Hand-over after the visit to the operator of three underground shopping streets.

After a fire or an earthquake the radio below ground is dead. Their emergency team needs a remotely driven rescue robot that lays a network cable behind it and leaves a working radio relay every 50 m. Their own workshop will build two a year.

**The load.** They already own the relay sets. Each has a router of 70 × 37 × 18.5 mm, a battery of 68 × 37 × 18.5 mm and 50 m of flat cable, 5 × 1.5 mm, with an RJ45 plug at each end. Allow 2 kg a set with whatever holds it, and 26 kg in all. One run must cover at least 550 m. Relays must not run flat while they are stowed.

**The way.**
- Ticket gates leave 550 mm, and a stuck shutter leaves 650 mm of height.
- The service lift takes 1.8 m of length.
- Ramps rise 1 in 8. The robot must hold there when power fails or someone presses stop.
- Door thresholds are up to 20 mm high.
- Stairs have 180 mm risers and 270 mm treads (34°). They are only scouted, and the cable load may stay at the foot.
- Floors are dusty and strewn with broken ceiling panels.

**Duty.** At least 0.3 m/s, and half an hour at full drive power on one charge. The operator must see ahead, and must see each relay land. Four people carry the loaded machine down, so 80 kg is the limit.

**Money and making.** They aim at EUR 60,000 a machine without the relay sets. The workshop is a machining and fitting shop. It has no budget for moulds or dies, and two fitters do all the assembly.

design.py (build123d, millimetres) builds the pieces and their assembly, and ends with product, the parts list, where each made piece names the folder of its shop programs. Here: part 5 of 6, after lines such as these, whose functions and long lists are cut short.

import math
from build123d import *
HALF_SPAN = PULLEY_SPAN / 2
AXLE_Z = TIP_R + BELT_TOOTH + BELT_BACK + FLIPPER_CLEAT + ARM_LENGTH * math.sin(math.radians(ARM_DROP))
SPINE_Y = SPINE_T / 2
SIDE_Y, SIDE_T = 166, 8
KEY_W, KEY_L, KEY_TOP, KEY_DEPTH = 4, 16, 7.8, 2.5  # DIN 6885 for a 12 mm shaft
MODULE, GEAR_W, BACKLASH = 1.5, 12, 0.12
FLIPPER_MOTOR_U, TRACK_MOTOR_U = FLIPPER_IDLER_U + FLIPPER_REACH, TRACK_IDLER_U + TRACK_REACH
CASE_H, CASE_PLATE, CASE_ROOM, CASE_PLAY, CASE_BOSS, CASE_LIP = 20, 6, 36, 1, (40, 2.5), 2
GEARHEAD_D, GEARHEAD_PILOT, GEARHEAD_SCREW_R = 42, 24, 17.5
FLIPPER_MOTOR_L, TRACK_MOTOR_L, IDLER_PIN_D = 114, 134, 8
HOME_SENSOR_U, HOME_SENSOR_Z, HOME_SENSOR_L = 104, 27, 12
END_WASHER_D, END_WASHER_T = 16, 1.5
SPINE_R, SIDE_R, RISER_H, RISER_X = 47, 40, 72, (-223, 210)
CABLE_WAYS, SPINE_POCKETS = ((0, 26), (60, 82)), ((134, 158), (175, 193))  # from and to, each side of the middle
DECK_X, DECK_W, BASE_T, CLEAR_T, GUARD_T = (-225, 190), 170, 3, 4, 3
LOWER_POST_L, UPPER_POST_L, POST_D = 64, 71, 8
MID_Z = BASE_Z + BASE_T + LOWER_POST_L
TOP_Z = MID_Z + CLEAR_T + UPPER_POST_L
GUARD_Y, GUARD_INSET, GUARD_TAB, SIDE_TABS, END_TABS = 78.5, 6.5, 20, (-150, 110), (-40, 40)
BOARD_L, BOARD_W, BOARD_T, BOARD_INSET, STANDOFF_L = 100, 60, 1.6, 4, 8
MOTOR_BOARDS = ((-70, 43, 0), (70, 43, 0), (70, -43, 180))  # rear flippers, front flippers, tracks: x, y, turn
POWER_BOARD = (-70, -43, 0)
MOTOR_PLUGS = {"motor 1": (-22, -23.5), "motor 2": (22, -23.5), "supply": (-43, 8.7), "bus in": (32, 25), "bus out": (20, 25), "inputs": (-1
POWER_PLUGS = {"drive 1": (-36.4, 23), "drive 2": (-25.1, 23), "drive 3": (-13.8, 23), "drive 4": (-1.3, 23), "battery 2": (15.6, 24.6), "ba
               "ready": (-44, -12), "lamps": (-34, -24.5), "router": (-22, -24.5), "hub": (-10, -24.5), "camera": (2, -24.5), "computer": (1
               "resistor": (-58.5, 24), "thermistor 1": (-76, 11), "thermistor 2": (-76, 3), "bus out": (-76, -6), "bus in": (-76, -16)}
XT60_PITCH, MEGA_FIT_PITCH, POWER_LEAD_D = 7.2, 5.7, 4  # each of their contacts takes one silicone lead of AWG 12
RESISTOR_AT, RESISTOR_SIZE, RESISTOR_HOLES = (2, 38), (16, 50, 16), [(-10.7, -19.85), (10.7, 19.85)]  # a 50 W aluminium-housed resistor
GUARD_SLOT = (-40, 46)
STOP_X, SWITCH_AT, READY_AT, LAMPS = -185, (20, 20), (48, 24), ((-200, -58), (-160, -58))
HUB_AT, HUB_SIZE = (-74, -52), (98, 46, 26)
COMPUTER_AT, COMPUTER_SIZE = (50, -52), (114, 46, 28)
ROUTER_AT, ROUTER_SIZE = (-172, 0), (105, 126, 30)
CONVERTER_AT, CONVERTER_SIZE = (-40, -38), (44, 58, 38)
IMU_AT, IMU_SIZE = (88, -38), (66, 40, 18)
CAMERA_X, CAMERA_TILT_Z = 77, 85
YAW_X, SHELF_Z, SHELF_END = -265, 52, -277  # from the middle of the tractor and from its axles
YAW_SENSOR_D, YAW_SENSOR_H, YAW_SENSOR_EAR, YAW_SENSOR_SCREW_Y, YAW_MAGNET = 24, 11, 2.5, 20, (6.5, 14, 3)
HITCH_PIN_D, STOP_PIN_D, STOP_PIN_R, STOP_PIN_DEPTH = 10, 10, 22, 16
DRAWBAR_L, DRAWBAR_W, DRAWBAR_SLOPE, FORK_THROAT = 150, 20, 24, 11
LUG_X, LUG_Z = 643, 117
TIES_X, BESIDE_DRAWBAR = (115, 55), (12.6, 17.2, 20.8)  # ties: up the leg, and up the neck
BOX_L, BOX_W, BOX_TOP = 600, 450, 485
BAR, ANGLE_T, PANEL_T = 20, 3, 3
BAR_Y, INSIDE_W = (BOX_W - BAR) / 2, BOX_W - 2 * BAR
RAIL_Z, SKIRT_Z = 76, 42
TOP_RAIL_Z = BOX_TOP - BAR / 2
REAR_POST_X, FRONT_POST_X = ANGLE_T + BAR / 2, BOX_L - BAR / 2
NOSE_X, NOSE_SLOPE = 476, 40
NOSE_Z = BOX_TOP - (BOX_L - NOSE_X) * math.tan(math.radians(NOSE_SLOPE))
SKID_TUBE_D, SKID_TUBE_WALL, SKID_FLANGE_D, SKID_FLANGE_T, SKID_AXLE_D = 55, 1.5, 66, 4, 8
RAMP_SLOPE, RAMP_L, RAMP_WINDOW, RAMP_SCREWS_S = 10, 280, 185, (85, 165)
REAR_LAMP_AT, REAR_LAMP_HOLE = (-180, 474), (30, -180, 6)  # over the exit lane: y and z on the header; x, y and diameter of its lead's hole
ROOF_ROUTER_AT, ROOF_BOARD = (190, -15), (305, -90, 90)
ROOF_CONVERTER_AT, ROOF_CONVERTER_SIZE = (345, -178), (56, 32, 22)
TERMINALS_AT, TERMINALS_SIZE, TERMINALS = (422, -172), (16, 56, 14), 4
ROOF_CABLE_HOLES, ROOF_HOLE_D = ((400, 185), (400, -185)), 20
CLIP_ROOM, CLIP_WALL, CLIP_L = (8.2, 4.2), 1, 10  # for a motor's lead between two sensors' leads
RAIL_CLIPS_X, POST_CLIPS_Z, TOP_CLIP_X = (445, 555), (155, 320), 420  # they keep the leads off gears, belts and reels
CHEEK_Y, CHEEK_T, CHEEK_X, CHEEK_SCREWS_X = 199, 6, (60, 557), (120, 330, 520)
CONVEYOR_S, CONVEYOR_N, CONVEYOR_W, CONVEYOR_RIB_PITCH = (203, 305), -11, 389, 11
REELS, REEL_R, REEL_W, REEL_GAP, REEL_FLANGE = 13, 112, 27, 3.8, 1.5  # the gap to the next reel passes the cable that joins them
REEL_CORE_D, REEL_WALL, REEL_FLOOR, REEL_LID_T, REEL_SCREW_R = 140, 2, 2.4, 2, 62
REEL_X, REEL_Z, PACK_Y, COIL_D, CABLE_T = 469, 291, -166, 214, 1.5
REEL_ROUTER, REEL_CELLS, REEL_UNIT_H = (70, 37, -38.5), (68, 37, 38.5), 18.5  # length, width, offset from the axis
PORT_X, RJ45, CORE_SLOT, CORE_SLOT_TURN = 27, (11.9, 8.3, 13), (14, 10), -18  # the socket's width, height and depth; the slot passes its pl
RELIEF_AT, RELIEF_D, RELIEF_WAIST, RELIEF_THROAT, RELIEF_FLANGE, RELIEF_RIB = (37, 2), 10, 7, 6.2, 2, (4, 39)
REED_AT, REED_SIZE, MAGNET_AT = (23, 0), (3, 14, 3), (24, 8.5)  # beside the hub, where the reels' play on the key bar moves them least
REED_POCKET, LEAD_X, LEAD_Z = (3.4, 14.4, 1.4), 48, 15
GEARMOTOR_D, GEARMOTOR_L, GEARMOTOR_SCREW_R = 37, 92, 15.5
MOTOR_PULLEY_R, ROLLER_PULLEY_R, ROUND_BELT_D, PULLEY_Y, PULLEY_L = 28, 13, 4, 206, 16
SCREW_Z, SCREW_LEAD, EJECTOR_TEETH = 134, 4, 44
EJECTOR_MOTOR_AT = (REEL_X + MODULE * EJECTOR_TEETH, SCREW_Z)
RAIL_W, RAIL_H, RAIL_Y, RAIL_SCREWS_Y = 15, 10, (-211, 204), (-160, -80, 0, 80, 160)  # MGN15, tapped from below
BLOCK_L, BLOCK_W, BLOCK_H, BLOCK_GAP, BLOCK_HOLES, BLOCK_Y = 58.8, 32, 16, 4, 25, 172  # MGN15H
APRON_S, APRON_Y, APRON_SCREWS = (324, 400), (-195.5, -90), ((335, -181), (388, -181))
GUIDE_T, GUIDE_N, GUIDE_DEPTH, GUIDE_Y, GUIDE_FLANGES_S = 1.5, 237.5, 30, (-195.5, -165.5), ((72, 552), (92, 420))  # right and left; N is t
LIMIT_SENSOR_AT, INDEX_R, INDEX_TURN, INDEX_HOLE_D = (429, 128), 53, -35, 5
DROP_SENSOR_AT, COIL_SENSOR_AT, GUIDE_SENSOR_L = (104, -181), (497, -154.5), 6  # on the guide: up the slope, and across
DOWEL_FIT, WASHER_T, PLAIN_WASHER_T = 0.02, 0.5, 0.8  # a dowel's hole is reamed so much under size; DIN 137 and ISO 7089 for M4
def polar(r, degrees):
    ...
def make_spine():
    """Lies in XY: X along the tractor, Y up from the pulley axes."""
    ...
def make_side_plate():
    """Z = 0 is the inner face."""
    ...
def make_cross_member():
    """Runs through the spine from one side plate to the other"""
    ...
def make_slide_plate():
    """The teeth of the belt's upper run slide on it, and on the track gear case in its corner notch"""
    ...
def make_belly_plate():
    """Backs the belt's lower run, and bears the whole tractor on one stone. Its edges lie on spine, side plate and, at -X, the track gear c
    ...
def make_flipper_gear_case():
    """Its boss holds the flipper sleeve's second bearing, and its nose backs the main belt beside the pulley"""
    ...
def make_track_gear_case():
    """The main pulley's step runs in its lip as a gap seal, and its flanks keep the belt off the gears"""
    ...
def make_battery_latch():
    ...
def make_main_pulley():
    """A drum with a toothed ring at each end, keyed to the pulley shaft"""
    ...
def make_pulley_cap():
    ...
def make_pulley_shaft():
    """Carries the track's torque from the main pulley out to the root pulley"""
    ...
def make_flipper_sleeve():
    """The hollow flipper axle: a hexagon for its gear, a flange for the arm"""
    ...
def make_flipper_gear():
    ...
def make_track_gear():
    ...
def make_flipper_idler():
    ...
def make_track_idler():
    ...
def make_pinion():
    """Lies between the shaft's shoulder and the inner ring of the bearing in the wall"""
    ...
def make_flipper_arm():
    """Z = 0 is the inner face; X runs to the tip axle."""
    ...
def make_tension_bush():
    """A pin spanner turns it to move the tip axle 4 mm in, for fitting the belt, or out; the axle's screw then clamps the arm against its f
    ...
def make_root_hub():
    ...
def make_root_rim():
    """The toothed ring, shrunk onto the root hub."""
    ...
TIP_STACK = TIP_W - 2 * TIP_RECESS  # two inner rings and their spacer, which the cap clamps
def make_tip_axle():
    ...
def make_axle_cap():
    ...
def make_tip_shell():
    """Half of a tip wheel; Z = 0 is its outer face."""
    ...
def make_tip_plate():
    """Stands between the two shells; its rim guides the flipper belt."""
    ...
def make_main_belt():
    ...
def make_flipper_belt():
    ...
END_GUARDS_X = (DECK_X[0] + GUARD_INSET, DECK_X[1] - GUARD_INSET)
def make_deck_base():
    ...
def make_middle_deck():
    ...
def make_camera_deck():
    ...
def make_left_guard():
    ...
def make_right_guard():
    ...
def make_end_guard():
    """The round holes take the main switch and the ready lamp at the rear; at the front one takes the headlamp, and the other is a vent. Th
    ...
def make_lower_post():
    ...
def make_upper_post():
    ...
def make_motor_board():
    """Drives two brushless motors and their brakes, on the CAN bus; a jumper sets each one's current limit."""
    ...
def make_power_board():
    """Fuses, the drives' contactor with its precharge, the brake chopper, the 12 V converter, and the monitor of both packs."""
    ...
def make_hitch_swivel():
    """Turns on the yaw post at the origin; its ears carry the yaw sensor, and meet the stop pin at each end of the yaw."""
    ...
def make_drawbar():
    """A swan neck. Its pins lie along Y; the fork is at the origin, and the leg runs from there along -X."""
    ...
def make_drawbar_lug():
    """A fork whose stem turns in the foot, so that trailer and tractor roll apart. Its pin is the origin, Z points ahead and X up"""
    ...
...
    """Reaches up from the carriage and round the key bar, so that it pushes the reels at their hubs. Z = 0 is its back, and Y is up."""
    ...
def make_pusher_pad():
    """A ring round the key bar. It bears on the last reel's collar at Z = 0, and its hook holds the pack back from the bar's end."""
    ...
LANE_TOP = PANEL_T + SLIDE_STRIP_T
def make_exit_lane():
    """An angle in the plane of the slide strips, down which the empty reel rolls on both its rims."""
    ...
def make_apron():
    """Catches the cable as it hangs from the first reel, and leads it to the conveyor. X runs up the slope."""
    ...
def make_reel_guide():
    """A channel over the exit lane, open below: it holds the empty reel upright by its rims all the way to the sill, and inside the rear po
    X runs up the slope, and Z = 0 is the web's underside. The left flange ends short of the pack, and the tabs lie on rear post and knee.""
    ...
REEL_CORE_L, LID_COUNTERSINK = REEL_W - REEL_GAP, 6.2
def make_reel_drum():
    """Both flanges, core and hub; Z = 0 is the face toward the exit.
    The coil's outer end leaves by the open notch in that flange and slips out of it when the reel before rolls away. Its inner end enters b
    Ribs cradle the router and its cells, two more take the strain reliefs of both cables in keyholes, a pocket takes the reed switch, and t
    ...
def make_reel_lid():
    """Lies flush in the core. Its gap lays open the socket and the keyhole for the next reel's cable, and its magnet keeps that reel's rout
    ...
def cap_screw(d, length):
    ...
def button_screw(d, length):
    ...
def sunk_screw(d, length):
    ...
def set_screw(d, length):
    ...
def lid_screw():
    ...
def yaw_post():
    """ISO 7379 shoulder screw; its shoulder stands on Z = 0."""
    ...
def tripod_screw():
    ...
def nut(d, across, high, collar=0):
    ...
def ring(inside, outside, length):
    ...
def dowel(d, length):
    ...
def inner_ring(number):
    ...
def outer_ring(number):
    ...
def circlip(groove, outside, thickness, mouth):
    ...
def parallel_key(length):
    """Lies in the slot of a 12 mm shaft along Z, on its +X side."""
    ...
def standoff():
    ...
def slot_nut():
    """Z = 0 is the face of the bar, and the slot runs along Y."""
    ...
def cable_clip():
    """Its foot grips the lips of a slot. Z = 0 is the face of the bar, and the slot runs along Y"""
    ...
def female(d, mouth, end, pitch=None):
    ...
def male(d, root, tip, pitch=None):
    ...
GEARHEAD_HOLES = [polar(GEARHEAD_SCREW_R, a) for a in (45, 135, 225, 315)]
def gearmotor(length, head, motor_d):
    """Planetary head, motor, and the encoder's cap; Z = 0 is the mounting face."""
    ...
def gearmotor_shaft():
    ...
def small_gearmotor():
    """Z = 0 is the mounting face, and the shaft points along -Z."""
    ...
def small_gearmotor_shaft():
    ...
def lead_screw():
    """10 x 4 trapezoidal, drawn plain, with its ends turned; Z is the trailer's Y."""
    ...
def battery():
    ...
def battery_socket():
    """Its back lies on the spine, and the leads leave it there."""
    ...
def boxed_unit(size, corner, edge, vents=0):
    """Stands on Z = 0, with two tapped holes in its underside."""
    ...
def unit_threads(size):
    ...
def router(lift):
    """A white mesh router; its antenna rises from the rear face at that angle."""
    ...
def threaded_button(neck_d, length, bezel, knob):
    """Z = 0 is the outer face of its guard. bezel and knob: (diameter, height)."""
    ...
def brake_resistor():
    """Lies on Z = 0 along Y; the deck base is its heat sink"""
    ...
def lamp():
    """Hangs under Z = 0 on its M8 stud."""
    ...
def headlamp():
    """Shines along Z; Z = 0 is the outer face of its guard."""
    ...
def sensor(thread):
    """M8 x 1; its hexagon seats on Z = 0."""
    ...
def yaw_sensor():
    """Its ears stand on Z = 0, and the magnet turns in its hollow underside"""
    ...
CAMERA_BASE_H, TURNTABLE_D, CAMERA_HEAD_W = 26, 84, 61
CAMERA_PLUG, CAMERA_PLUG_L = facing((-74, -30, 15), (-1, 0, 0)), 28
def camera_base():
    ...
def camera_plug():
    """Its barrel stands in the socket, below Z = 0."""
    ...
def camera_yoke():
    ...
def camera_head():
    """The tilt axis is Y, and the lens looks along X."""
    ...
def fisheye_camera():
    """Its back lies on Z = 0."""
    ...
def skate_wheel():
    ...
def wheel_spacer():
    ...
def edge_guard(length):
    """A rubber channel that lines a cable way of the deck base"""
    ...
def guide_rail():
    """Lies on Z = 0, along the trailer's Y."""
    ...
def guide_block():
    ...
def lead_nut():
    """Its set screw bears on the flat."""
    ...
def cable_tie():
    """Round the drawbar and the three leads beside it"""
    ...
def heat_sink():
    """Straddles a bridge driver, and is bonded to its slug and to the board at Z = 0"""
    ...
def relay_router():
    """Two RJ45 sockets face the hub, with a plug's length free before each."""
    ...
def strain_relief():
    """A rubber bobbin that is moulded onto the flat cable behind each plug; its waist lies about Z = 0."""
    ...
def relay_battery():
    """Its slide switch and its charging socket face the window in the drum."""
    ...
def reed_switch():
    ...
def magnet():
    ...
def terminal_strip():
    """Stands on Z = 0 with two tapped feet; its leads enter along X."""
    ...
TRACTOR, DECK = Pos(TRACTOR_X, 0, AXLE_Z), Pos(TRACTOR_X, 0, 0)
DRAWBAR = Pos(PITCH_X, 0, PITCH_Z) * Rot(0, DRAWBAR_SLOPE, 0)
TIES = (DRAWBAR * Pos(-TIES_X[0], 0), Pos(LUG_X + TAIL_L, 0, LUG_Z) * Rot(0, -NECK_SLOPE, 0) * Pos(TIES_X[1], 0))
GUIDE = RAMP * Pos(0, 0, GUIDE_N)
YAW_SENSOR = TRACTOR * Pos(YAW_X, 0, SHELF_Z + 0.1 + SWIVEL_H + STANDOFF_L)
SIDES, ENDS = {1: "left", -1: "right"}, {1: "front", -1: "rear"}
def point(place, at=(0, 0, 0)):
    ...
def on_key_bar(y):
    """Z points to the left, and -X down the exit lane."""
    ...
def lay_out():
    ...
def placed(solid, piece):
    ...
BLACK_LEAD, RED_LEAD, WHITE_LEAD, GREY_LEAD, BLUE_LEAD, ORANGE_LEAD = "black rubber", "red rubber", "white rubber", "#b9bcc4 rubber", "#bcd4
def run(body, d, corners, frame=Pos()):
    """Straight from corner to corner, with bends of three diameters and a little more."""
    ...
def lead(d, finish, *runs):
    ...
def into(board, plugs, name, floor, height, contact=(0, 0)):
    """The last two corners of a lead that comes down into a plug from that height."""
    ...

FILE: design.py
def tractor_leads():
    """Heights are taken from the pulley axes."""
    floor, mid = RISER_H + BASE_T, MID_Z - AXLE_Z
    low, unit, over, camera = floor + 27, mid - 13, mid + CLEAR_T, TOP_Z - AXLE_Z + CLEAR_T + CAMERA_BASE_H / 2
    rear, front, tracks = MOTOR_BOARDS
    to_motor = lambda board, name, height: into(board, MOTOR_PLUGS, name, floor, height)
    from_power = lambda name, height=low: into(POWER_BOARD, POWER_PLUGS, name, floor, height)[::-1]
    face, hub_x = HUB_AT[1] + HUB_SIZE[1] / 2, HUB_AT[0] - HUB_SIZE[0] / 2
    router_x, green_x = ROUTER_AT[0] + ROUTER_SIZE[0] / 2, CONVERTER_AT[0] + CONVERTER_SIZE[0] / 2
    plug, paths = point(Pos(CAMERA_X, 0, camera - CAMERA_BASE_H / 2) * CAMERA_PLUG, (0, 0, CAMERA_PLUG_L)), []
    for end, board in ((1, front), (-1, rear)):
        for side in SIDES:
            x, cap = HALF_SPAN - FLIPPER_MOTOR_U - 12.7, side * (SIDE_Y - CASE_H - FLIPPER_MOTOR_L + 9)
            way = [(end * x, cap, -12.7), (end * (x - 16), cap, -25.5), (end * 64, cap, -25.5), (end * 64, side * 3, -10), (end * 64, side * 3, floor + 40)]
            paths.append((5, BLACK_LEAD, way + to_motor(board, f"motor {1 + (end == side)}", floor + 40)))
            x, y = end * (HALF_SPAN - HOME_SENSOR_U), side * (SIDE_Y - 10)
            way = [(x, y, HOME_SENSOR_Z), (x, y - side * 10, HOME_SENSOR_Z), (end * 78.5, y - side * 10, HOME_SENSOR_Z), (end * 78.5, side * 2.5, HOME_SENSOR_Z - 2), (end * 78.5, side * 2.5, floor + 30 + side * 2)]
            paths.append((2, GREY_LEAD, way + to_motor(board, "inputs", floor + 30 + side * 2)))
        cap = end * (SPINE_Y + CASE_H + TRACK_MOTOR_L - 9)
        way = [(end * (HALF_SPAN - TRACK_MOTOR_U - 18), cap, 0), (end * 73, cap, 0), (end * 73, end * 3, 0), (end * 73, end * 3, floor + 48)]
        paths.append((5, BLACK_LEAD, way + to_motor(tracks, f"motor {1 + (end > 0)}", floor + 48)))
        for pole, finish, height in ((1, RED_LEAD, floor + 33), (-1, BLACK_LEAD, floor + 37.5)):
            x = end * 5 - pole * 2.5
            way = [(x, end * SPINE_Y, -10), (x, -end * 3, -10), (x, 3, height)]
            paths.append((POWER_LEAD_D, finish, way + into(POWER_BOARD, POWER_PLUGS, f"battery {1 + (end < 0)}", floor, height, (pole * XT60_PITCH / 2, 0))))
        way = [(end * 20, end * SPINE_Y, -10), (end * 20, -end * 3, -10), (end * 20, -end * 3, floor + 29), (-60, end * 2 - 6, floor + 29)]
        paths.append((2, GREY_LEAD, way + from_power(f"thermistor {1 + (end < 0)}", floor + 29)[::-1]))
    for pole, finish in ((1, RED_LEAD), (-1, BLACK_LEAD)):
        contact, height = pole * MEGA_FIT_PITCH / 2, floor + 44 + pole * 2.5
        way = into(POWER_BOARD, POWER_PLUGS, "drive 4", floor, height, (-contact, 0))[::-1] + [(0, contact - 11, floor + 42), (126 + contact, contact - 11, floor + 40)]
        paths.append((POWER_LEAD_D, finish, way + into(tracks, MOTOR_PLUGS, "supply", floor, height, (0, contact))))
    paths += [(4, RED_LEAD, from_power("drive 2", floor + 54) + to_motor(rear, "supply", floor + 54)),
              (4, RED_LEAD, from_power("drive 3", floor + 57) + to_motor(front, "supply", floor + 57)),
              (3, RED_LEAD, from_power("stop") + [(STOP_X, -36, floor + LOWER_POST_L / 2), (STOP_X, 30 - GUARD_Y - GUARD_T / 2, floor + LOWER_POST_L / 2)]),
              (3, RED_LEAD, from_power("switch") + [(-150, -SWITCH_AT[0], floor + SWITCH_AT[1]), (END_GUARDS_X[0] - GUARD_T / 2 + 24, -SWITCH_AT[0], floor + SWITCH_AT[1])]),
              (3, BLACK_LEAD, from_power("ready", low - 3) + [(-160, -READY_AT[0], floor + READY_AT[1]), (END_GUARDS_X[0] - GUARD_T / 2 + 18, -READY_AT[0], floor + READY_AT[1])]),
              (3, RED_LEAD, from_power("resistor", low + 5) + [(-110, 8, low + 5), (RESISTOR_AT[0], 8, low + 5), (RESISTOR_AT[0], 8, floor + 8), (RESISTOR_AT[0], RESISTOR_AT[1] - RESISTOR_SIZE[1] / 2, floor + 8)]),
              *[(2, WHITE_LEAD, from_power("lamps", low - 2) + [(-130, y - 7, low - 2), (-152, y - 7, low - 2), (x, y, floor + 17), (x, y, floor + 6)]) for x, y in LAMPS],
              (2, WHITE_LEAD, from_power("lamps", low + 1) + [(-94, -74.5, low + 1), (150, -74.5, floor + SWITCH_AT[1]), (150, SWITCH_AT[0], floor + SWITCH_AT[1]), (END_GUARDS_X[1] + GUARD_T / 2 - 18, SWITCH_AT[0], floor + SWITCH_AT[1])]),
              (3, BLACK_LEAD, from_power("hub", low + 4) + [(hub_x - 18, -66, low + 4), (hub_x - 18, -66, unit), (hub_x, -66, unit)]),
              (3, BLACK_LEAD, from_power("computer", low + 6) + [(-30, -52, low + 6), (140, -52, low + 6), (174, -52, low - 4), (174, -52, unit + 6), (COMPUTER_AT[0] + COMPUTER_SIZE[0] / 2, -52, unit)]),
              (3, BLACK_LEAD, from_power("camera", low + 2) + [(-8, -50, low + 2), (4, -20, low + 2), (4, -20, over + 20), (green_x, -20, over + 20)]),
              (3, BLACK_LEAD, from_power("router", low + 6) + [(-4, -56, low + 4), (16, 22, low + 4), (16, 22, over + 12), (-100, 24, over + 35), (-252, -8, over + 35), (-252, -8, over + 12), (router_x - ROUTER_SIZE[0], -8, over + 12)]),
              (3, BLACK_LEAD, [(green_x, -58, over + 26), (10, -58, over + 32), (116, -58, camera - 24), (116, plug[1], camera - 24), (10, plug[1], over + 44), (-62, plug[1], over + 44), (-56, plug[1], plug[2] - 3), plug]),
              (4, GREY_LEAD, [(-44, face, unit), (-44, -6, unit), (8, 12, unit), (8, 12, over + 22), (-25, 22, over + 52), (-25, 24, camera), (-6, 30, camera), (CAMERA_X - 66, 30, camera)]),
              (4, BLUE_LEAD, [(-32, face, unit), (-32, -10, unit), (4, 2, unit), (4, 2, over + 24), (-90, 10, over + 24), (-150, -10, over + 52), (-215, -30, over + 46), (-246, -30, over + 36), (-246, -30, over + 12),
                              (ROUTER_AT[0] - ROUTER_SIZE[0] / 2, -30, over + 12)]),
              (4, BLUE_LEAD, [(-56, face, unit), (-56, -14, unit), (32, -14, unit), (32, face, unit)]),
              (3, BLACK_LEAD, [(IMU_AT[0] - IMU_SIZE[0] / 2, -30, over + 11), (36, -30, over + 11), (14, -12, over + 11), (14, -12, unit), (14, face, unit)]),
              (3, WHITE_LEAD, [(4, -58, mid - COMPUTER_SIZE[2]), (4, -58, low - 3), (-30, -58, low - 3), (-130, -73, low - 3)] + from_power("bus in", low - 3)[::-1]),
              (3, WHITE_LEAD, from_power("bus out", low + 7) + [(-120, -24, low + 7), (20, -24, low + 7)] + to_motor(tracks, "bus in", low + 2)),
              (3, WHITE_LEAD, to_motor(tracks, "bus out", low + 3)[::-1] + [(132, -62, low + 3), (132, 60, low + 3)] + to_motor(front, "bus in", low + 3)),
              (3, WHITE_LEAD, to_motor(front, "bus out", low + 6)[::-1] + [(-12, 54, low + 6)] + to_motor(rear, "bus in", low + 6))]
    leads = [lead(d, finish, run("hull", d, corners, TRACTOR)) for d, finish, corners in paths]
    slot = floor + GUARD_SLOT[1]
    inside = [(DECK_X[0] - 6, 26, slot), (-150, 26, slot)] + to_motor(rear, "inputs", slot)
    leads.append(lead(2, BLACK_LEAD, [["swivel", point(YAW_SENSOR, (0, 0, YAW_SENSOR_H)), [0, 0, 1]]], run("hull", 2, inside, TRACTOR)))
    return leads, [from_power("drive 1", slot), from_power("trailer", low + 6) + [(-150, -40, low + 6)], to_motor(rear, "bus out", slot)[::-1]]


def trailer_leads(starts):
    """Drive power, network power and the bus cross the hitch in slack loops, and climb the trailer's front to its roof."""
    roof = BOX_TOP + PANEL_T
    to_board = lambda name, height: into(ROOF_BOARD, MOTOR_PLUGS, name, roof, roof + height)
    supply_x, router_x = ROOF_CONVERTER_AT[0] + ROOF_CONVERTER_SIZE[0] / 2, ROOF_ROUTER_AT[0] - ROUTER_SIZE[0] / 2
    strip_x, behind_bar, over_bar = TERMINALS_AT[0] - TERMINALS_SIZE[0] / 2, NOSE_X - BAR - 10, BOX_TOP + BAR + 7
    ends = ([(400, -40, roof + 46)] + to_board("supply", 46), [(behind_bar, -60, roof + 7), (behind_bar, TERMINALS_AT[1] + 10, roof + 7), (strip_x + TERMINALS_SIZE[0], TERMINALS_AT[1] + 10, roof + 7)], [(380, 0, roof + 54)] + to_board("bus in", 40))
    slot, leads = RISER_H + BASE_T + GUARD_SLOT[1], []
    for k, (d, start, end) in enumerate(zip((5, 4, 3), starts, ends)):
        y, beside = -GUARD_SLOT[0] + 7 * (k - 1), BESIDE_DRAWBAR[k]
        neck = [point(TIES[0], (8, beside, 0)), point(DRAWBAR, (-DRAWBAR_L, beside, 0)), point(TIES[1], (-8, beside, 0))]
        climb = [(BOX_L + 40, y + 22, LUG_Z + 26), (BOX_L + 8, y + 22, LUG_Z + 44), (BOX_L + 8, y + 10, NOSE_Z), (NOSE_X + 4, y + 10, over_bar), (behind_bar, y + 10, over_bar)]
        leads.append(lead(d, WHITE_LEAD, run("hull", d, start + [(-185, y, slot), (DECK_X[0] - 6, y, slot)], TRACTOR), [["swivel", point(TRACTOR, (YAW_X - 30, y + 45, slot + 10)), [-1, 0, -0.3]]],
                          run("drawbar", d, neck), run("trailer", d, climb + end)))

    clipped = BAR / 2 + CLIP_WALL + CLIP_ROOM[1] / 2  # from a bar's middle line to the leads in its clips
    rail, post, top, inner, outer = RAIL_Z + clipped, FRONT_POST_X - clipped, TOP_RAIL_Z - clipped, BAR_Y - 3, BAR_Y + 3

    def up_the_wall(side, y):
        hole_x, hole_y = ROOF_CABLE_HOLES[side < 0]
        x = hole_x + BAR_Y - y
        return [(post, side * y, POST_CLIPS_Z[-1] + 20), (TOP_CLIP_X + 12, side * y, top), (x, side * y, top), (x, hole_y, top), (x, hole_y, roof + 34)]

    reel, ejector = (REEL_MOTOR_AT[0], CHEEK_Y - GEARMOTOR_L, REEL_MOTOR_AT[1]), (EJECTOR_MOTOR_AT[0], GEARMOTOR_L - CHEEK_Y, SCREW_Z)
    paths = [(4, [reel, (reel[0], 85, reel[2]), (reel[0], 85, rail), (reel[0], BAR_Y, rail), (post, BAR_Y, rail)] + up_the_wall(1, BAR_Y) + to_board("motor 2", 34)),
             (4, [ejector, (ejector[0], -85, SCREW_Z), (post, -85, SCREW_Z), (post, -BAR_Y, SCREW_Z)] + up_the_wall(-1, BAR_Y) + to_board("motor 1", 34))]
    for side in SIDES:
        x, z = LIMIT_SENSOR_AT
        paths.append((2, [(x, side * (CHEEK_Y + CHEEK_T + 10), z), (x, side * 222, z), (x, side * outer, rail), (post, side * outer, rail)] + up_the_wall(side, outer) + to_board("inputs", 28)))
    x, z = INDEX_SENSOR_AT
    paths.append((2, [(x + 3.5, CHEEK_Y - 7.5, z), (564, CHEEK_Y - 7.5, z), (post, inner, z + 20)] + up_the_wall(1, inner) + to_board("inputs", 30)))
    for at, over, shift in ((DROP_SENSOR_AT, [(140, -181, GUIDE_T + 3), (455, -181, GUIDE_T + 3)], -5), (COIL_SENSOR_AT, [], 5)):
        x, y = ROOF_CABLE_HOLES[1][0] + shift, ROOF_CABLE_HOLES[1][1]
        on_guide = [point(GUIDE, p) for p in [(*at, GUIDE_T + 10), (*at, GUIDE_T + 24), *over]]
        paths.append((2, on_guide + [(x, y, 445), (x, y, roof + 29 + shift / 2)] + to_board("inputs", 26)))
    paths.append((3, [(ROOF_CONVERTER_AT[0] - ROOF_CONVERTER_SIZE[0] / 2, ROOF_CONVERTER_AT[1], roof + 10), (220, ROOF_CONVERTER_AT[1], roof + 10), (220, ROOF_ROUTER_AT[1] - ROUTER_SIZE[1] / 2, roof + 10)]))
    paths.append((3, [point(FISHEYE, (0, -43, 11)), point(FISHEYE, (0, -56, 11)), (-30, 0, roof + 26), (30, 0, roof + 6), (router_x - 30, -15, roof + 12), (router_x, -15, roof + 12)]))
    paths.append((3, [point(FISHEYE, (-11, -41.6, 11)), point(FISHEYE, (-14, -54, 11)), (20, -12, roof + 44), (90, -70, roof + 4), (200, -168, roof + 4), (supply_x - ROOF_CONVERTER_SIZE[0], -168, roof + 4)]))
    paths.append((2, [(9, *REAR_LAMP_AT), (REAR_LAMP_HOLE[0], *REAR_LAMP_AT), (*REAR_LAMP_HOLE[:2], roof + 4), (supply_x - ROOF_CONVERTER_SIZE[0], REAR_LAMP_HOLE[1], roof + 4)]))
    leads += [lead(2, ORANGE_LEAD, run("trailer", 2, [(strip_x, TERMINALS_AT[1] + y, roof + 7), (supply_x + 18, TERMINALS_AT[1] + y, roof + 14), (supply_x, TERMINALS_AT[1] + y - 10, roof + 10)])) for y in (6, 17)]
    return leads + [lead(d, WHITE_LEAD, run("trailer", d, corners)) for d, corners in paths]

def reel_leads():
    """In each core the cells' plus reaches the router through the reed switch and their minus directly, and the coil's inner end is plugged into the router.

    Its other port takes the outer end of the next coil, which comes through that reel's notch, along the gap and in at the lid. A strain relief takes each cable's pull, and the plug none.
    The first coil hangs onto the apron, lies over the conveyor, and is paid out behind the trailer."""
    (length, width, offset), (cells_l, cells_w, cells_y), x, lane = REEL_ROUTER, REEL_CELLS, LEAD_X, RELIEF_AT[1]
    low, gap, turn, inlet, port = REEL_FLOOR + 1.5, REEL_W - REEL_GAP / 2, -COIL_D / 2 - CABLE_T, offset + width / 2 - 4, offset + width / 2 - RJ45[2]
    off_the_reed = lambda side, face: [(REED_AT[0], side * y, REEL_FLOOR + 0.8) for y in (REED_SIZE[1] / 2, 12)] + [(16, side * 14, LEAD_Z), (16, face, LEAD_Z)]
    paths = [(1.5, RED_LEAD, off_the_reed(1, cells_y - cells_w / 2)[::-1]),
             (1.5, RED_LEAD, off_the_reed(-1, offset + width / 2)),
             (1.5, BLACK_LEAD, [(cells_l / 2, cells_y - 8, LEAD_Z), (x + 4, cells_y - 8, LEAD_Z), (x + 4, 17, low), (x + 4, -14, low), (x + 4, inlet - 4, LEAD_Z), (length / 2, inlet - 4, LEAD_Z)]),
             (CABLE_T, BLUE_LEAD, [(PORT_X, port, LEAD_Z), (PORT_X, lane, LEAD_Z), (x, lane, LEAD_Z), (*polar(REEL_CORE_D / 2, CORE_SLOT_TURN), LEAD_Z)])]
    link = [(-PORT_X, port, LEAD_Z), (-PORT_X, lane, LEAD_Z), (-x, lane, LEAD_Z), (-x, lane, gap), (turn + 12, 0, gap)]
    outer_end = [(turn + 8, 0, gap - REEL_W), (turn, 0, gap - REEL_W), (turn, 0, 8), (*polar(-COIL_D / 2, 8), 8)]
    leads = []
    for k in range(REELS):
        place = on_key_bar(PACK_Y + k * REEL_W)
        leads += [lead(d, finish, run(f"reel {k + 1}", d, corners, place)) for d, finish, corners in paths]
        if k < REELS - 1:
            leads.append(lead(CABLE_T, BLUE_LEAD, run(f"reel {k + 1}", CABLE_T, link, place), run(f"reel {k + 2}", CABLE_T, outer_end, place * Pos(0, 0, REEL_W))))
    y, off_the_coil = PACK_Y + REEL_CORE_L - 6, polar(COIL_D / 2 + CABLE_T / 2, 170)
    way = [(REEL_X + off_the_coil[0], REEL_Z + off_the_coil[1]), on_ramp(APRON_S[0] + 16, LANE_TOP + 1.5), on_ramp(CONVEYOR_S[0], LANE_TOP + 1.5), on_ramp(RAMP_SCREWS_S[1], LANE_TOP)]
    return leads + [lead(CABLE_T, BLUE_LEAD, run("trailer", CABLE_T, [(x, y, z) for x, z in way]))]


def wire_up():
    leads, across_the_hitch = tractor_leads()
    return leads + trailer_leads(across_the_hitch) + reel_leads()


# ================================================================ what the pieces are made of
ALUMINIUM, SHEET, PROFILE, GEAR_STEEL, ACETAL, ACRYLIC = "aluminium 6061-T6", "aluminium 5052-H32", "aluminium 6063-T6", "case-hardening steel 16MnCr5", "acetal (POM)", "acrylic"
RED, BLUE, WHITE, CAMERA_GREY = "#c8201c anodised aluminium", "#1d33a0 plastic", "white plastic", "#b9bcc4 plastic"
TRACK_MOTOR = "brushless gear motor 30 V 100 W, 43:1, with Hall sensors, encoder and power-off brake"
FLIPPER_MOTOR = "brushless gear motor 30 V 50 W, 319:1, with Hall sensors, encoder and power-off brake"
REEL_MOTOR = "brushless gear motor 30 V 30 W, 18:1, with Hall sensors and encoder"
EJECTOR_MOTOR = "brushless gear motor 30 V 20 W, 8:1, with Hall sensors and encoder"
LEAD_SCREW = "lead screw Tr10 x 4 with bronze nut, ends machined"
PAN_TILT = "network camera with pan and tilt servo motors, 13 V 10 W"
LINEAR_GUIDE = "miniature linear guide MGN15H, 415 long"
SKATE_WHEEL = "skate wheel 62 x 24 with two 608 bearings and spacers"
NEAR_SENSOR, FAR_SENSOR = "reflex light sensor M8 x 1, 5 V, range 3 mm", "reflex light sensor M8 x 1, 5 V, range 60 mm"
GEARHEAD_THREADS = [female(4, (*p, 0), (*p, 9)) for p in GEARHEAD_HOLES]
MOTOR_THREADS = [female(3, (*p, 0), (*p, 7)) for p in MOTOR_SCREWS]


def made(name, material, finish=None):
    return {name: {"folder": name.lower().replace(" ", "_"), "material": material, **({"finish": finish} if finish else {})}}


def bought(name, finish, grams, *threads, **words):
    return {"bought": name, "finish": finish, "grams": grams, **({"threads": list(threads)} if threads else {}), **words}


if __name__ == "__main__":
    order = lay_out()
    assembly = Compound(children=[
        *placed(make_spine(), "Spine"),  # Spine
        *placed(make_side_plate(), "Side plate"),  # Side plate
        *placed(make_cross_member(), "Cross member"),  # Cross member
        *placed(make_slide_plate(), "Slide plate"),  # Slide plate
        *placed(make_belly_plate(), "Belly plate"),  # Belly plate
        *placed(make_flipper_gear_case(), "Flipper gear case"),  # Flipper gear case
        *placed(make_track_gear_case(), "Track gear case"),  # Track gear case
        *placed(make_battery_latch(), "Battery latch"),  # Battery latch
        *placed(make_main_pulley(), "Main pulley"),  # Main pulley
        *placed(make_pulley_cap(), "Pulley cap"),  # Pulley cap
        *placed(make_pulley_shaft(), "Pulley shaft"),  # Pulley shaft
        *placed(make_flipper_sleeve(), "Flipper sleeve"),  # Flipper sleeve
        *placed(make_flipper_gear(), "Flipper gear"),  # Flipper gear
        *placed(make_track_gear(), "Track gear"),  # Track gear
        *placed(make_flipper_idler(), "Flipper idler"),  # Flipper idler
        *placed(make_track_idler(), "Track idler"),  # Track idler
        *placed(make_pinion(), "Pinion"),  # Pinion
        *placed(make_flipper_arm(), "Flipper arm"),  # Flipper arm
        *placed(make_tension_bush(), "Tension bush"),  # Tension bush
        *placed(make_root_hub(), "Root hub"),  # Root hub
        *placed(make_root_rim(), "Root rim"),  # Root rim
        *placed(make_tip_axle(), "Tip axle"),  # Tip axle
        *placed(make_axle_cap(), "Axle cap"),  # Axle cap
        *placed(make_tip_shell(), "Tip shell"),  # Tip shell
        *placed(make_tip_plate(), "Tip plate"),  # Tip plate
        *placed(make_deck_base(), "Deck base"),  # Deck base
        *placed(make_middle_deck(), "Middle deck"),  # Middle deck
        *placed(make_camera_deck(), "Camera deck"),  # Camera deck
        *placed(make_left_guard(), "Left guard"),  # Left guard
        *placed(make_right_guard(), "Right guard"),  # Right guard
        *placed(make_end_guard(), "End guard"),  # End guard
        *placed(make_lower_post(), "Lower post"),  # Lower post
        *placed(make_upper_post(), "Upper post"),  # Upper post
        *placed(make_motor_board(), "Motor board"),  # Motor board
        *placed(make_power_board(), "Power board"),  # Power board
        *placed(make_hitch_swivel(), "Hitch swivel"),  # Hitch swivel
        *placed(make_drawbar(), "Drawbar"),  # Drawbar
        *placed(make_drawbar_lug(), "Drawbar lug"),  # Drawbar lug
        *placed(make_hitch_pin(), "Hitch pin"),  # Hitch pin
        *placed(make_lug_foot(), "Lug foot"),  # Lug foot
        *placed(make_lug_pin(), "Lug pin"),  # Lug pin
        *placed(make_bottom_rail(), "Bottom rail"),  # Bottom rail
        *placed(make_top_rail(), "Top rail"),  # Top rail
        *placed(make_rear_post(), "Rear post"),  # Rear post
        *placed(make_front_post(), "Front post"),  # Front post
        *placed(make_cross_bar(), "Cross bar"),  # Cross bar
        *placed(make_tow_bar(), "Tow bar"),  # Tow bar
        *placed(make_rear_sill(), "Rear sill"),  # Rear sill
        *placed(make_front_sill(), "Front sill"),  # Front sill
        *placed(make_header(), "Header"),  # Header
        *placed(make_knee(), "Knee"),  # Knee
        *placed(make_side_wall(), "Side wall"),  # Side wall
        *placed(make_roof(), "Roof"),  # Roof
        *placed(make_nose_panel(), "Nose panel"),  # Nose panel
        *placed(make_front_panel(), "Front panel"),  # Front panel
        *placed(make_cross_strip(), "Cross strip"),  # Cross strip
        *placed(make_ramp(), "Ramp"),  # Ramp
        *placed(make_slide_strip(), "Slide strip"),  # Slide strip
        *placed(make_camera_bracket(), "Camera bracket"),  # Camera bracket
        *placed(make_wheel_fork(), "Wheel fork"),  # Wheel fork
        *placed(make_rear_hanger(), "Rear hanger"),  # Rear hanger
        *placed(make_front_hanger(), "Front hanger"),  # Front hanger
        *placed(make_skid_axle(), "Skid axle"),  # Skid axle
        *placed(make_skid_tube(), "Skid tube"),  # Skid tube
        *placed(make_skid_flange(), "Skid flange"),  # Skid flange
        *placed(make_skid_runner(), "Skid runner"),  # Skid runner
        *placed(make_runner_rod(), "Runner rod"),  # Runner rod
        *placed(make_left_cheek(), "Left cheek"),  # Left cheek
        *placed(make_right_cheek(), "Right cheek"),  # Right cheek
        *placed(make_pedestal(), "Pedestal"),  # Pedestal
        *placed(make_roller_tube(), "Roller tube"),  # Roller tube
        *placed(make_short_roller_tube(), "Short roller tube"),  # Short roller tube
        *placed(make_journal(), "Journal"),  # Journal
        *placed(make_drive_journal(), "Drive journal"),  # Drive journal
        *placed(make_motor_pulley(), "Motor pulley"),  # Motor pulley
        *placed(make_roller_pulley(), "Roller pulley"),  # Roller pulley
        *placed(make_bar_pulley(), "Bar pulley"),  # Bar pulley
        *placed(make_ejector_gear(), "Ejector gear"),  # Ejector gear
        *placed(make_key_bar(), "Key bar"),  # Key bar
        *placed(make_bar_bush(), "Bar bush"),  # Bar bush
        *placed(make_rail_bed(), "Rail bed"),  # Rail bed
        *placed(make_carriage(), "Carriage"),  # Carriage
        *placed(make_pusher(), "Pusher"),  # Pusher
        *placed(make_pusher_pad(), "Pusher pad"),  # Pusher pad
        *placed(make_exit_lane(), "Exit lane"),  # Exit lane
        *placed(make_apron(), "Apron"),  # Apron
        *placed(make_reel_guide(), "Reel guide"),  # Reel guide
        *placed(make_reel_drum(), "Reel drum"),  # Reel drum
        *placed(make_reel_lid(), "Reel lid"),  # Reel lid
        *placed(cap_screw(3, 30), "Cap screw M3x30"),  # Cap screw M3x30
        *placed(cap_screw(4, 12), "Cap screw M4x12"),  # Cap screw M4x12
        *placed(cap_screw(4, 25), "Cap screw M4x25"),  # Cap screw M4x25
        *placed(button_screw(3, 6), "Button screw M3x6"),  # Button screw M3x6
        *placed(button_screw(3, 8), "Button screw M3x8"),  # Button screw M3x8
        *placed(button_screw(3, 10), "Button screw M3x10"),  # Button screw M3x10
        *placed(button_screw(3, 12), "Button screw M3x12"),  # Button screw M3x12
        *placed(button_screw(3, 16), "Button screw M3x16"),  # Button screw M3x16
        *placed(button_screw(4, 8), "Button screw M4x8"),  # Button screw M4x8
        *placed(button_screw(4, 10), "Button screw M4x10"),  # Button screw M4x10
        *placed(button_screw(4, 12), "Button screw M4x12"),  # Button screw M4x12
        *placed(button_screw(4, 16), "Button screw M4x16"),  # Button screw M4x16
        *placed(button_screw(5, 12), "Button screw M5x12"),  # Button screw M5x12
        *placed(button_screw(5, 30), "Button screw M5x30"),  # Button screw M5x30
        *placed(button_screw(5, 35), "Button screw M5x35"),  # Button screw M5x35
        *placed(button_screw(5, 50), "Button screw M5x50"),  # Button screw M5x50
        *placed(button_screw(6, 12), "Button screw M6x12"),  # Button screw M6x12
        *placed(button_screw(8, 45), "Button screw M8x45"),  # Button screw M8x45
        *placed(sunk_screw(3, 6), "Countersunk screw M3x6"),  # Countersunk screw M3x6
        *placed(sunk_screw(3, 8), "Countersunk screw M3x8"),  # Countersunk screw M3x8
        *placed(sunk_screw(3, 10), "Countersunk screw M3x10"),  # Countersunk screw M3x10
        *placed(sunk_screw(4, 12), "Countersunk screw M4x12"),  # Countersunk screw M4x12
        *placed(sunk_screw(5, 16), "Countersunk screw M5x16"),  # Countersunk screw M5x16
        *placed(sunk_screw(5, 25), "Countersunk screw M5x25"),  # Countersunk screw M5x25
        *placed(sunk_screw(6, 16), "Countersunk screw M6x16"),  # Countersunk screw M6x16
        *placed(set_screw(3, 5), "Set screw M3x5"),  # Set screw M3x5
        *placed(set_screw(4, 8), "Set screw M4x8"),  # Set screw M4x8
        *placed(lid_screw(), "Lid screw"),  # Lid screw
        *placed(nut(3, 5.5, 2.4), "Nut M3"),  # Nut M3
        *placed(nut(8, 13, 4), "Lamp nut"),  # Lamp nut
        *placed(nut(8, 13, 6.8, 2.4), "Lock nut M8"),  # Lock nut M8
        *placed(dowel(5, 16), "Dowel 5x16"),  # Dowel 5x16
        *placed(dowel(STOP_PIN_D, 24), "Stop pin"),  # Stop pin
        *placed(circlip(8, 16, 1, 6.5), "E-clip"),  # E-clip
        *placed(ring(4.3, 9, WASHER_T), "Spring washer"),  # Spring washer
        *placed(ring(4.3, 9, PLAIN_WASHER_T), "Washer M4"),  # Washer M4
        *placed(outer_ring(6901), "Bearing 6901 outer ring"),  # Bearing 6901 outer ring
        *placed(inner_ring(6901), "Bearing 6901 inner ring"),  # Bearing 6901 inner ring
        *placed(outer_ring(6804), "Bearing 6804 outer ring"),  # Bearing 6804 outer ring
        *placed(inner_ring(6804), "Bearing 6804 inner ring"),  # Bearing 6804 inner ring
        *placed(outer_ring(6805), "Bearing 6805 outer ring"),  # Bearing 6805 outer ring
        *placed(inner_ring(6805), "Bearing 6805 inner ring"),  # Bearing 6805 inner ring
        *placed(outer_ring(688), "Bearing 688 outer ring"),  # Bearing 688 outer ring
        *placed(inner_ring(688), "Bearing 688 inner ring"),  # Bearing 688 inner ring
        *placed(button_screw(4, 8), "Wall screw"),  # Wall screw
        *placed(yaw_post(), "Yaw post"),  # Yaw post
        *placed(tripod_screw(), "Tripod screw"),  # Tripod screw
        *placed(ring(4.3, END_WASHER_D, END_WASHER_T), "Shaft end washer"),  # Shaft end washer
        *placed(parallel_key(KEY_L), "Shaft key"),  # Shaft key
        *placed(ring(20.05, 28, 1.2), "Shim ring"),  # Shim ring
        *placed(circlip(11.5, 15.4, 1, 3), "Circlip 12"),  # Circlip 12
        *placed(circlip(19, 23.6, 1.2, 3), "Circlip 20"),  # Circlip 20
        *placed(ring(IDLER_PIN_D + 0.03, 12, GEAR_W), "Needle bearing"),  # Needle bearing
        *placed(edge_guard(2 * CABLE_WAYS[0][1]), "Long grommet"),  # Long grommet
        *placed(edge_guard(CABLE_WAYS[1][1] - CABLE_WAYS[1][0]), "Short grommet"),  # Short grommet
        *placed(dowel(IDLER_PIN_D, 28), "Idler pin"),  # Idler pin
        *placed(ring(12.2, 15, TIP_STACK - 12), "Bearing spacer"),  # Bearing spacer
        *placed(guide_rail(), "Guide rail"),  # Guide rail
        *placed(guide_block(), "Guide block"),  # Guide block
        *placed(cable_tie(), "Cable tie"),  # Cable tie
        *placed(cable_clip(), "Cable clip"),  # Cable clip
        *placed(heat_sink(), "Heat sink"),  # Heat sink
        *placed(brake_resistor(), "Brake resistor"),  # Brake resistor
        *placed(ring(SKID_AXLE_D + 0.2, 14, SKID_SPACER_L), "Skid spacer"),  # Skid spacer
        *placed(standoff(), "Standoff"),  # Standoff
        *placed(slot_nut(), "Slot nut"),  # Slot nut
        *placed(make_main_belt(), "Main belt"),  # Main belt
        *placed(make_flipper_belt(), "Flipper belt"),  # Flipper belt
        *placed(make_skid_belt(), "Skid belt"),  # Skid belt
        *placed(make_conveyor_belt(), "Conveyor belt"),  # Conveyor belt
        *placed(make_reel_belt(), "Reel belt"),  # Reel belt
        *placed(round_belt(MOTOR_PULLEY_R, ROLLER_PULLEY_R, math.dist(REEL_MOTOR_AT, CONVEYOR_AT[1])), "Conveyor cord"),  # Conveyor cord
        *placed(gearmotor(TRACK_MOTOR_L, 56, 40), "Track motor"),  # Track motor
        *placed(gearmotor_shaft(), "Track motor shaft"),  # Track motor shaft
        *placed(gearmotor(FLIPPER_MOTOR_L, 70, GEARHEAD_D - 1), "Flipper motor"),  # Flipper motor
        *placed(gearmotor_shaft(), "Flipper motor shaft"),  # Flipper motor shaft
        *placed(small_gearmotor(), "Reel motor"),  # Reel motor
        *placed(small_gearmotor_shaft(), "Reel motor shaft"),  # Reel motor shaft
        *placed(small_gearmotor(), "Ejector motor"),  # Ejector motor
        *placed(small_gearmotor_shaft(), "Ejector motor shaft"),  # Ejector motor shaft
        *placed(lead_screw(), "Lead screw"),  # Lead screw
        *placed(lead_nut(), "Lead nut"),  # Lead nut
        *placed(battery(), "Battery"),  # Battery
        *placed(battery_socket(), "Battery socket"),  # Battery socket
        *placed(router(-8), "Tractor router"),  # Tractor router
        *placed(router(55), "Trailer router"),  # Trailer router
        *placed(boxed_unit(HUB_SIZE, 4, 2, 8), "Network hub"),  # Network hub
        *placed(boxed_unit(COMPUTER_SIZE, 4, 2, 12), "Computer"),  # Computer
        *placed(boxed_unit(CONVERTER_SIZE, 4, 2), "Camera supply"),  # Camera supply
        *placed(boxed_unit(IMU_SIZE, 3, 1.5), "Inertial sensor"),  # Inertial sensor
        *placed(boxed_unit(ROOF_CONVERTER_SIZE, 3, 1.5), "Trailer supply"),  # Trailer supply
        *placed(terminal_strip(), "Terminal strip"),  # Terminal strip
        *placed(threaded_button(16, 30, (22, 3), (30, 20)), "Stop button"),  # Stop button
        *placed(nut(16, 19, 4), "Stop button nut"),  # Stop button nut
        *placed(threaded_button(12, 24, (16, 2), (11, 8)), "Main switch"),  # Main switch
        *placed(nut(12, 14, 3), "Main switch nut"),  # Main switch nut
        *placed(lamp(), "Lamp"),  # Lamp
        *placed(threaded_button(12, 18, (18, 2), (16, 12)), "Ready lamp"),  # Ready lamp
        *placed(nut(12, 14, 3), "Ready lamp nut"),  # Ready lamp nut
        *placed(headlamp(), "Headlamp"),  # Headlamp
        *placed(nut(12, 14, 3), "Headlamp nut"),  # Headlamp nut
        *placed(sensor(HOME_SENSOR_L), "Home sensor"),  # Home sensor
        *placed(yaw_sensor(), "Yaw sensor"),  # Yaw sensor
        *placed(ring(*YAW_MAGNET), "Yaw magnet"),  # Yaw magnet
        *placed(sensor(CHEEK_T - 0.5), "Limit sensor"),  # Limit sensor
        *placed(sensor(CHEEK_T - 0.5), "Index sensor"),  # Index sensor
        *placed(sensor(GUIDE_SENSOR_L), "Drop sensor"),  # Drop sensor
        *placed(sensor(GUIDE_SENSOR_L), "Coil sensor"),  # Coil sensor
        *placed(nut(8, 13, 4), "Sensor nut"),  # Sensor nut
        *placed(camera_base(), "Camera base"),  # Camera base
        *placed(camera_plug(), "Camera plug"),  # Camera plug
        *placed(camera_yoke(), "Camera yoke"),  # Camera yoke
        *placed(camera_head(), "Camera head"),  # Camera head
        *placed(fisheye_camera(), "Rear camera"),  # Rear camera
        *placed(skate_wheel(), "Skate wheel"),  # Skate wheel
        *placed(wheel_spacer(), "Wheel spacer"),  # Wheel spacer
        *placed(relay_router(), "Relay router"),  # Relay router
        *placed(relay_battery(), "Relay battery"),  # Relay battery
        *placed(reed_switch(), "Reed switch"),  # Reed switch
        *placed(strain_relief(), "Strain relief"),  # Strain relief
        *placed(magnet(), "Magnet"),  # Magnet
        *placed(ring(REEL_CORE_D + 0.1, COIL_D, REEL_CORE_L - 2 * REEL_FLANGE - 0.2), "Cable coil"),  # Cable coil
    ])

    pieces = {
        **made("Spine", ALUMINIUM, RED),
        **made("Side plate", ALUMINIUM, RED),
        **made("Cross member", ALUMINIUM),
        **made("Slide plate", "HDPE", "black plastic"),
        **made("Belly plate", ALUMINIUM, "#3c3c40 anodised aluminium"),
        **made("Flipper gear case", ALUMINIUM),
        **made("Track gear case", ALUMINIUM),
        **made("Battery latch", SHEET, RED),
        **made("Main pulley", ALUMINIUM),
        **made("Pulley cap", ALUMINIUM),
        **made("Pulley shaft", "alloy steel 42CrMo4"),
        **made("Flipper sleeve", "aluminium 7075-T6"),
        **made("Flipper gear", GEAR_STEEL),
        **made("Track gear", GEAR_STEEL),
        **made("Flipper idler", GEAR_STEEL),
        **made("Track idler", GEAR_STEEL),
        **made("Pinion", GEAR_STEEL),
        **made("Flipper arm", "aluminium 7075-T6", RED),
        **made("Tension bush", "stainless steel 303"),
        **made("Root hub", ALUMINIUM, RED),
        **made("Root rim", ALUMINIUM, "#d9c58a anodised aluminium"),
        **made("Tip axle", "stainless steel 303"),
        **made("Axle cap", "brass C360"),
        **made("Tip shell", ACETAL, WHITE),
        **made("Tip plate", ALUMINIUM, RED),
        **made("Deck base", SHEET, RED),
        **made("Middle deck", "PET", "clear"),
        **made("Camera deck", ACRYLIC, "clear"),
        **made("Left guard", ACRYLIC, "clear"),
        **made("Right guard", ACRYLIC, "clear"),
        **made("End guard", ACRYLIC, "clear"),
        **made("Lower post", ALUMINIUM),
        **made("Upper post", ALUMINIUM),
        **made("Motor board", "FR4"),
        **made("Power board", "FR4"),
        **made("Hitch swivel", "brass C360"),
        **made("Drawbar", ALUMINIUM),
        **made("Drawbar lug", "stainless steel 303"),
        **made("Hitch pin", "stainless steel 303"),
        **made("Lug foot", ALUMINIUM),
        **made("Lug pin", "stainless steel 303"),
        **made("Bottom rail", PROFILE),
        **made("Top rail", PROFILE),
        **made("Rear post", PROFILE),
        **made("Front post", PROFILE),
        **made("Cross bar", PROFILE),
        **made("Tow bar", ALUMINIUM),
        **made("Rear sill", PROFILE),
        **made("Front sill", PROFILE),
        **made("Header", PROFILE),
        **made("Knee", ALUMINIUM),
        **made("Side wall", "PP", BLUE),
        **made("Roof", "PP", BLUE),
        **made("Nose panel", "PP", BLUE),
        **made("Front panel", "PP", BLUE),
        **made("Cross strip", "PET", "clear"),
        **made("Ramp", "ABS", BLUE),
        **made("Slide strip", "ABS", "#e8c860 plastic"),
        **made("Camera bracket", "PA12", WHITE),
        **made("Wheel fork", SHEET),
        **made("Rear hanger", ALUMINIUM),
        **made("Front hanger", ALUMINIUM),
        **made("Skid axle", "stainless steel 304"),
        **made("Skid tube", PROFILE),
        **made("Skid flange", ACETAL, WHITE),
        **made("Skid runner", "HDPE", "black plastic"),
        **made("Runner rod", ALUMINIUM),
        **made("Left cheek", ALUMINIUM),
        **made("Right cheek", ALUMINIUM),
        **made("Pedestal", ALUMINIUM),
        **made("Roller tube", PROFILE),
        **made("Short roller tube", PROFILE),
        **made("Journal", ALUMINIUM),
        **made("Drive journal", "stainless steel 303"),
        **made("Motor pulley", ALUMINIUM),
        **made("Roller pulley", ALUMINIUM),
        **made("Bar pulley", ALUMINIUM),
        **made("Ejector gear", ALUMINIUM),
        **made("Key bar", ALUMINIUM),
        **made("Bar bush", ACETAL, WHITE),
        **made("Rail bed", ALUMINIUM),
        **made("Carriage", ALUMINIUM),
        **made("Pusher", ALUMINIUM),
        **made("Pusher pad", "PA12", WHITE),
        **made("Exit lane", PROFILE),
        **made("Apron", SHEET),
        **made("Reel guide", SHEET),
        **made("Reel drum", "PA12", WHITE),
        **made("Reel lid", "ABS", WHITE),
        "Cap screw M3x30": {"bought": "ISO4762 M3x30"},
        "Cap screw M4x12": {"bought": "ISO4762 M4x12"},
        "Cap screw M4x25": {"bought": "ISO4762 M4x25"},
        "Button screw M3x6": {"bought": "ISO7380 M3x6", "finish": "zinc steel"},
        "Button screw M3x8": {"bought": "ISO7380 M3x8", "finish": "zinc steel"},
        "Button screw M3x10": {"bought": "ISO7380 M3x10", "finish": "zinc steel"},
        "Button screw M3x12": {"bought": "ISO7380 M3x12", "finish": "zinc steel"},
        "Button screw M3x16": {"bought": "ISO7380 M3x16", "finish": "zinc steel"},
        "Button screw M4x8": {"bought": "ISO7380 M4x8", "finish": "zinc steel"},
        "Button screw M4x10": {"bought": "ISO7380 M4x10", "finish": "zinc steel"},
        "Button screw M4x12": {"bought": "ISO7380 M4x12", "finish": "zinc steel"},
        "Button screw M4x16": {"bought": "ISO7380 M4x16", "finish": "zinc steel"},
        "Button screw M5x12": {"bought": "ISO7380 M5x12", "finish": "zinc steel"},
        "Button screw M5x30": {"bought": "ISO7380 M5x30", "finish": "zinc steel"},
        "Button screw M5x35": {"bought": "ISO7380 M5x35", "finish": "zinc steel"},
        "Button screw M5x50": {"bought": "ISO7380 M5x50", "finish": "zinc steel"},
        "Button screw M6x12": {"bought": "ISO7380 M6x12", "finish": "zinc steel"},
        "Button screw M8x45": {"bought": "ISO7380 M8x45", "finish": "blackened steel"},
        "Countersunk screw M3x6": {"bought": "ISO10642 M3x6", "finish": "zinc steel"},
        "Countersunk screw M3x8": {"bought": "ISO10642 M3x8", "finish": "zinc steel"},
        "Countersunk screw M3x10": {"bought": "ISO10642 M3x10", "finish": "zinc steel"},
        "Countersunk screw M4x12": {"bought": "ISO10642 M4x12", "finish": "zinc steel"},
        "Countersunk screw M5x16": {"bought": "ISO10642 M5x16", "finish": "zinc steel"},
        "Countersunk screw M5x25": {"bought": "ISO10642 M5x25", "finish": "zinc steel"},
        "Countersunk screw M6x16": {"bought": "ISO10642 M6x16", "finish": "zinc steel"},
        "Set screw M3x5": {"bought": "ISO4026 M3x5"},
        "Set screw M4x8": {"bought": "ISO4026 M4x8"},
        "Lid screw": {"bought": "WOOD 3x12"},
        "Nut M3": {"bought": "ISO4032 M3"},
        "Lamp nut": {"bought": "ISO4035 M8x1"},
        "Lock nut M8": {"bought": "ISO7040 M8"},
        "Dowel 5x16": {"bought": "ISO2338 5x16"},
        "Stop pin": {"bought": "ISO2338 10x24"},
        "E-clip": {"bought": "DIN6799 8"},
        "Spring washer": {"bought": "DIN137 M4"},
        "Washer M4": {"bought": "ISO7089 M4", "finish": "zinc steel"},
        "Bearing 6901 outer ring": {"bought": "BEARING 6901"},
        "Bearing 6901 inner ring": {"bought": "BEARING 6901"},
        "Bearing 6804 outer ring": {"bought": "BEARING 6804"},
        "Bearing 6804 inner ring": {"bought": "BEARING 6804"},
        "Bearing 6805 outer ring": {"bought": "BEARING 6805"},
        "Bearing 6805 inner ring": {"bought": "BEARING 6805"},
        "Bearing 688 outer ring": {"bought": "BEARING 688"},
        "Bearing 688 inner ring": {"bought": "BEARING 688"},
        "Wall screw": {"bought": "ISO7380 M4x8", "finish": "brass"},
        "Yaw post": bought("shoulder screw ISO 7379 10 x 30, M8", "steel", 30, male(8, (0, 0, 0), (0, 0, -13))),
        "Tripod screw": bought("button screw 1/4-20 x 3/8", "steel", 4, male(6.35, (0, 0, 0), (0, 0, -9.5), 1.27)),
        "Shaft end washer": bought("washer 4.3 x 16 x 1.5", "brass", 2),
        "Shaft key": bought("parallel key DIN 6885 A 4 x 4 x 16", "steel", 2),
        "Shim ring": bought("shim ring DIN 988 20 x 28 x 1.2", "steel", 2.8),
        "Circlip 12": bought("circlip DIN 471 12 x 1", "blackened steel", 0.5, flexible=True),
        "Circlip 20": bought("circlip DIN 471 20 x 1.2", "blackened steel", 1.3, flexible=True),
        "Needle bearing": bought("drawn cup needle bearing HK0812", "steel", 3.3),
        "Long grommet": bought("oblong grommet 52 x 14", "black rubber", 1, material="rubber"),
        "Short grommet": bought("oblong grommet 22 x 14", "black rubber", 0.5, material="rubber"),
        "Idler pin": bought("hardened and ground dowel pin ISO 8734 8 x 28", "steel", 11),
        "Bearing spacer": bought("spacer 12.2 x 15 x 15", "steel", 7),
        "Guide rail": bought(LINEAR_GUIDE, "steel", 440, *[female(4, (0, y, 0), (0, y, RAIL_H)) for y in RAIL_SCREWS_Y]),
        "Guide block": bought(LINEAR_GUIDE, "steel", 92, *[female(3, (x, BLOCK_Y + y, BLOCK_H), (x, BLOCK_Y + y, BLOCK_H - 4)) for x, y in BLOCK_SCREWS]),
        "Cable tie": bought("cable tie 3.6 x 140", "white plastic", 0.5, flexible=True),
        "Cable clip": bought("nylon cable clip 8 x 4, for a 6 mm slot", "black plastic", 0.6),
        "Heat sink": bought("finned heat sink 20 x 16 x 13, 20 K/W", "black anodised aluminium", 5),
        "Brake resistor": bought("aluminium-housed resistor 10 ohm 50 W, with leads", "#c9a24a anodised aluminium", 32),
        "Skid spacer": bought("spacer 8.2 x 14 x 9", "brass", 7),
        "Standoff": bought("hexagon standoff M3 x 8, male and female", "brass", 1.6, male(3, (0, 0, 0), (0, 0, -6)), female(3, (0, 0, STANDOFF_L), (0, 0, STANDOFF_L - 6))),
        "Slot nut": bought("slot nut M4 with spring ball, for a 6 mm slot", "zinc steel", 2.5, female(4, (0, 0, -0.6), (0, 0, -5.6))),
        "Main belt": bought("endless AT10 track belt 1220 x 167, steel cords, with cleats", "#2c2c30 rubber", 1180, material="rubber"),
        "Flipper belt": bought("endless AT10 track belt 700 x 30, with cleats and guide groove", "#2c2c30 rubber", 107, material="rubber"),
        "Skid belt": bought("ribbed elastic belt 1280 x 136, with a finger splice", "#2c2c30 rubber", 430, material="rubber"),
        "Conveyor belt": bought("endless elastic conveyor belt 272 x 389, ribbed lengthwise", "#8fa6c0 rubber", 260, material="rubber"),
        "Reel belt": bought("toothed belt HTD 575-5M, 9 wide", "black rubber", 20, material="rubber"),
        "Conveyor cord": bought("round polyurethane belt 4 x 220", "white rubber", 4, material="rubber"),
        "Track motor": bought(TRACK_MOTOR, "black paint", 760, *GEARHEAD_THREADS),
        "Track motor shaft": bought(TRACK_MOTOR, "steel", 38),
        "Flipper motor": bought(FLIPPER_MOTOR, "black paint", 640, *GEARHEAD_THREADS),
        "Flipper motor shaft": bought(FLIPPER_MOTOR, "steel", 38),
        "Reel motor": bought(REEL_MOTOR, "zinc steel", 280, *MOTOR_THREADS),
        "Reel motor shaft": bought(REEL_MOTOR, "steel", 13),
        "Ejector motor": bought(EJECTOR_MOTOR, "black paint", 260, *MOTOR_THREADS),
        "Ejector motor shaft": bought(EJECTOR_MOTOR, "steel", 13),
        "Lead screw": bought(LEAD_SCREW, "steel", 210),
        "Lead nut": bought(LEAD_SCREW, "bronze", 32),
        "Battery": bought("lithium-ion pack 14.8 V 85 Wh, with protection board and thermistor", "#6a3fa0 plastic", 720),
        "Battery socket": bought("battery socket, 30 A, with two thermistor contacts", "black plastic", 60),
        "Tractor router": bought("mesh router 12 V 5 W, antenna laid back", WHITE, 240, *unit_threads(ROUTER_SIZE)),
        "Trailer router": bought("mesh router 12 V 5 W, antenna raised", WHITE, 240, *unit_threads(ROUTER_SIZE)),
        "Network hub": bought("5-port network hub 12 V 2 W", WHITE, 90, *unit_threads(HUB_SIZE)),
        "Computer": bought("embedded computer 12 V 6 W, with CAN and USB", WHITE, 160, *unit_threads(COMPUTER_SIZE)),
        "Camera supply": bought("isolated converter 12 V to 13 V 12 W", "#8fc640 plastic", 110, *unit_threads(CONVERTER_SIZE)),
        "Inertial sensor": bought("gyro and accelerometer unit, USB 5 V", "black plastic", 60, *unit_threads(IMU_SIZE)),
        "Trailer supply": bought("converter 18 to 75 V in, 12 V 15 W out", "#1a2070 plastic", 60, *unit_threads(ROOF_CONVERTER_SIZE)),
        "Terminal strip": bought("terminal strip, four ways, 10 A", WHITE, 16, *unit_threads(TERMINALS_SIZE)),
        "Stop button": bought("emergency stop button 16 mm, latching, 30 V 3 A", "red plastic", 22, male(16, (0, 0, 0), (0, 0, -10), 1)),
        "Stop button nut": bought("panel nut M16 x 1", "black plastic", 1, female(16, (0, 0, 0), (0, 0, 4), 1)),
        "Main switch": bought("latching push switch 12 mm, 36 V 3 A", "orange plastic", 10, male(12, (0, 0, 0), (0, 0, -10), 0.75)),

        "Main switch nut": bought("panel nut M12 x 0.75", "steel", 1, female(12, (0, 0, 0), (0, 0, 3), 0.75)),
        "Lamp": bought("LED lamp 12 V 1 W, 80 lm, on an M8 stud", WHITE, 8, male(8, (0, 0, 0), (0, 0, 9), 1)),
        "Ready lamp": bought("LED panel lamp 12 mm, 12 V 20 mA", "#5fc070 plastic", 7, male(12, (0, 0, 0), (0, 0, -10), 0.75)),
        "Ready lamp nut": bought("panel nut M12 x 0.75", "steel", 1, female(12, (0, 0, 0), (0, 0, 3), 0.75)),
        "Headlamp": bought("LED spot lamp 12 V 3 W, 250 lm in a 60 degree cone, M12 x 0.75", "black anodised aluminium", 15, male(12, (0, 0, 0), (0, 0, -10), 0.75)),
        "Headlamp nut": bought("panel nut M12 x 0.75", "steel", 1, female(12, (0, 0, 0), (0, 0, 3), 0.75)),
        "Home sensor": bought("inductive sensor M8 x 1, 5 V, all metals, range 4 mm", "steel", 8, male(8, (0, 0, 0), (0, 0, -HOME_SENSOR_L), 1)),
        "Yaw sensor": bought("Hall angle sensor 5 V with PWM output, potted, with flange", WHITE, 12),
        "Yaw magnet": bought("ring magnet 14 x 6.5 x 3, magnetised across", "steel", 2.7),
        "Limit sensor": bought(NEAR_SENSOR, "steel", 6, male(8, (0, 0, 0), (0, 0, 0.5 - CHEEK_T), 1)),
        "Index sensor": bought(NEAR_SENSOR, "steel", 6, male(8, (0, 0, 0), (0, 0, 0.5 - CHEEK_T), 1)),
        "Drop sensor": bought(FAR_SENSOR, "steel", 6, male(8, (0, 0, 0), (0, 0, -GUIDE_SENSOR_L), 1)),
        "Coil sensor": bought(FAR_SENSOR, "steel", 6, male(8, (0, 0, 0), (0, 0, -GUIDE_SENSOR_L), 1)),
        "Sensor nut": {"bought": "ISO4035 M8x1"},
        "Camera base": bought(PAN_TILT, CAMERA_GREY, 300, female(6.35, (0, 0, 0), (0, 0, 7), 1.27)),
        "Camera plug": bought("DC barrel plug, moulded on its lead", "black plastic", 5),
        "Camera yoke": bought(PAN_TILT, CAMERA_GREY, 110),
        "Camera head": bought(PAN_TILT, CAMERA_GREY, 200),
        "Rear camera": bought("fisheye network camera 12 V 3 W", "black plastic", 210, *[female(3, (*p, 0), (*p, 7)) for p in FISHEYE_HOLES]),
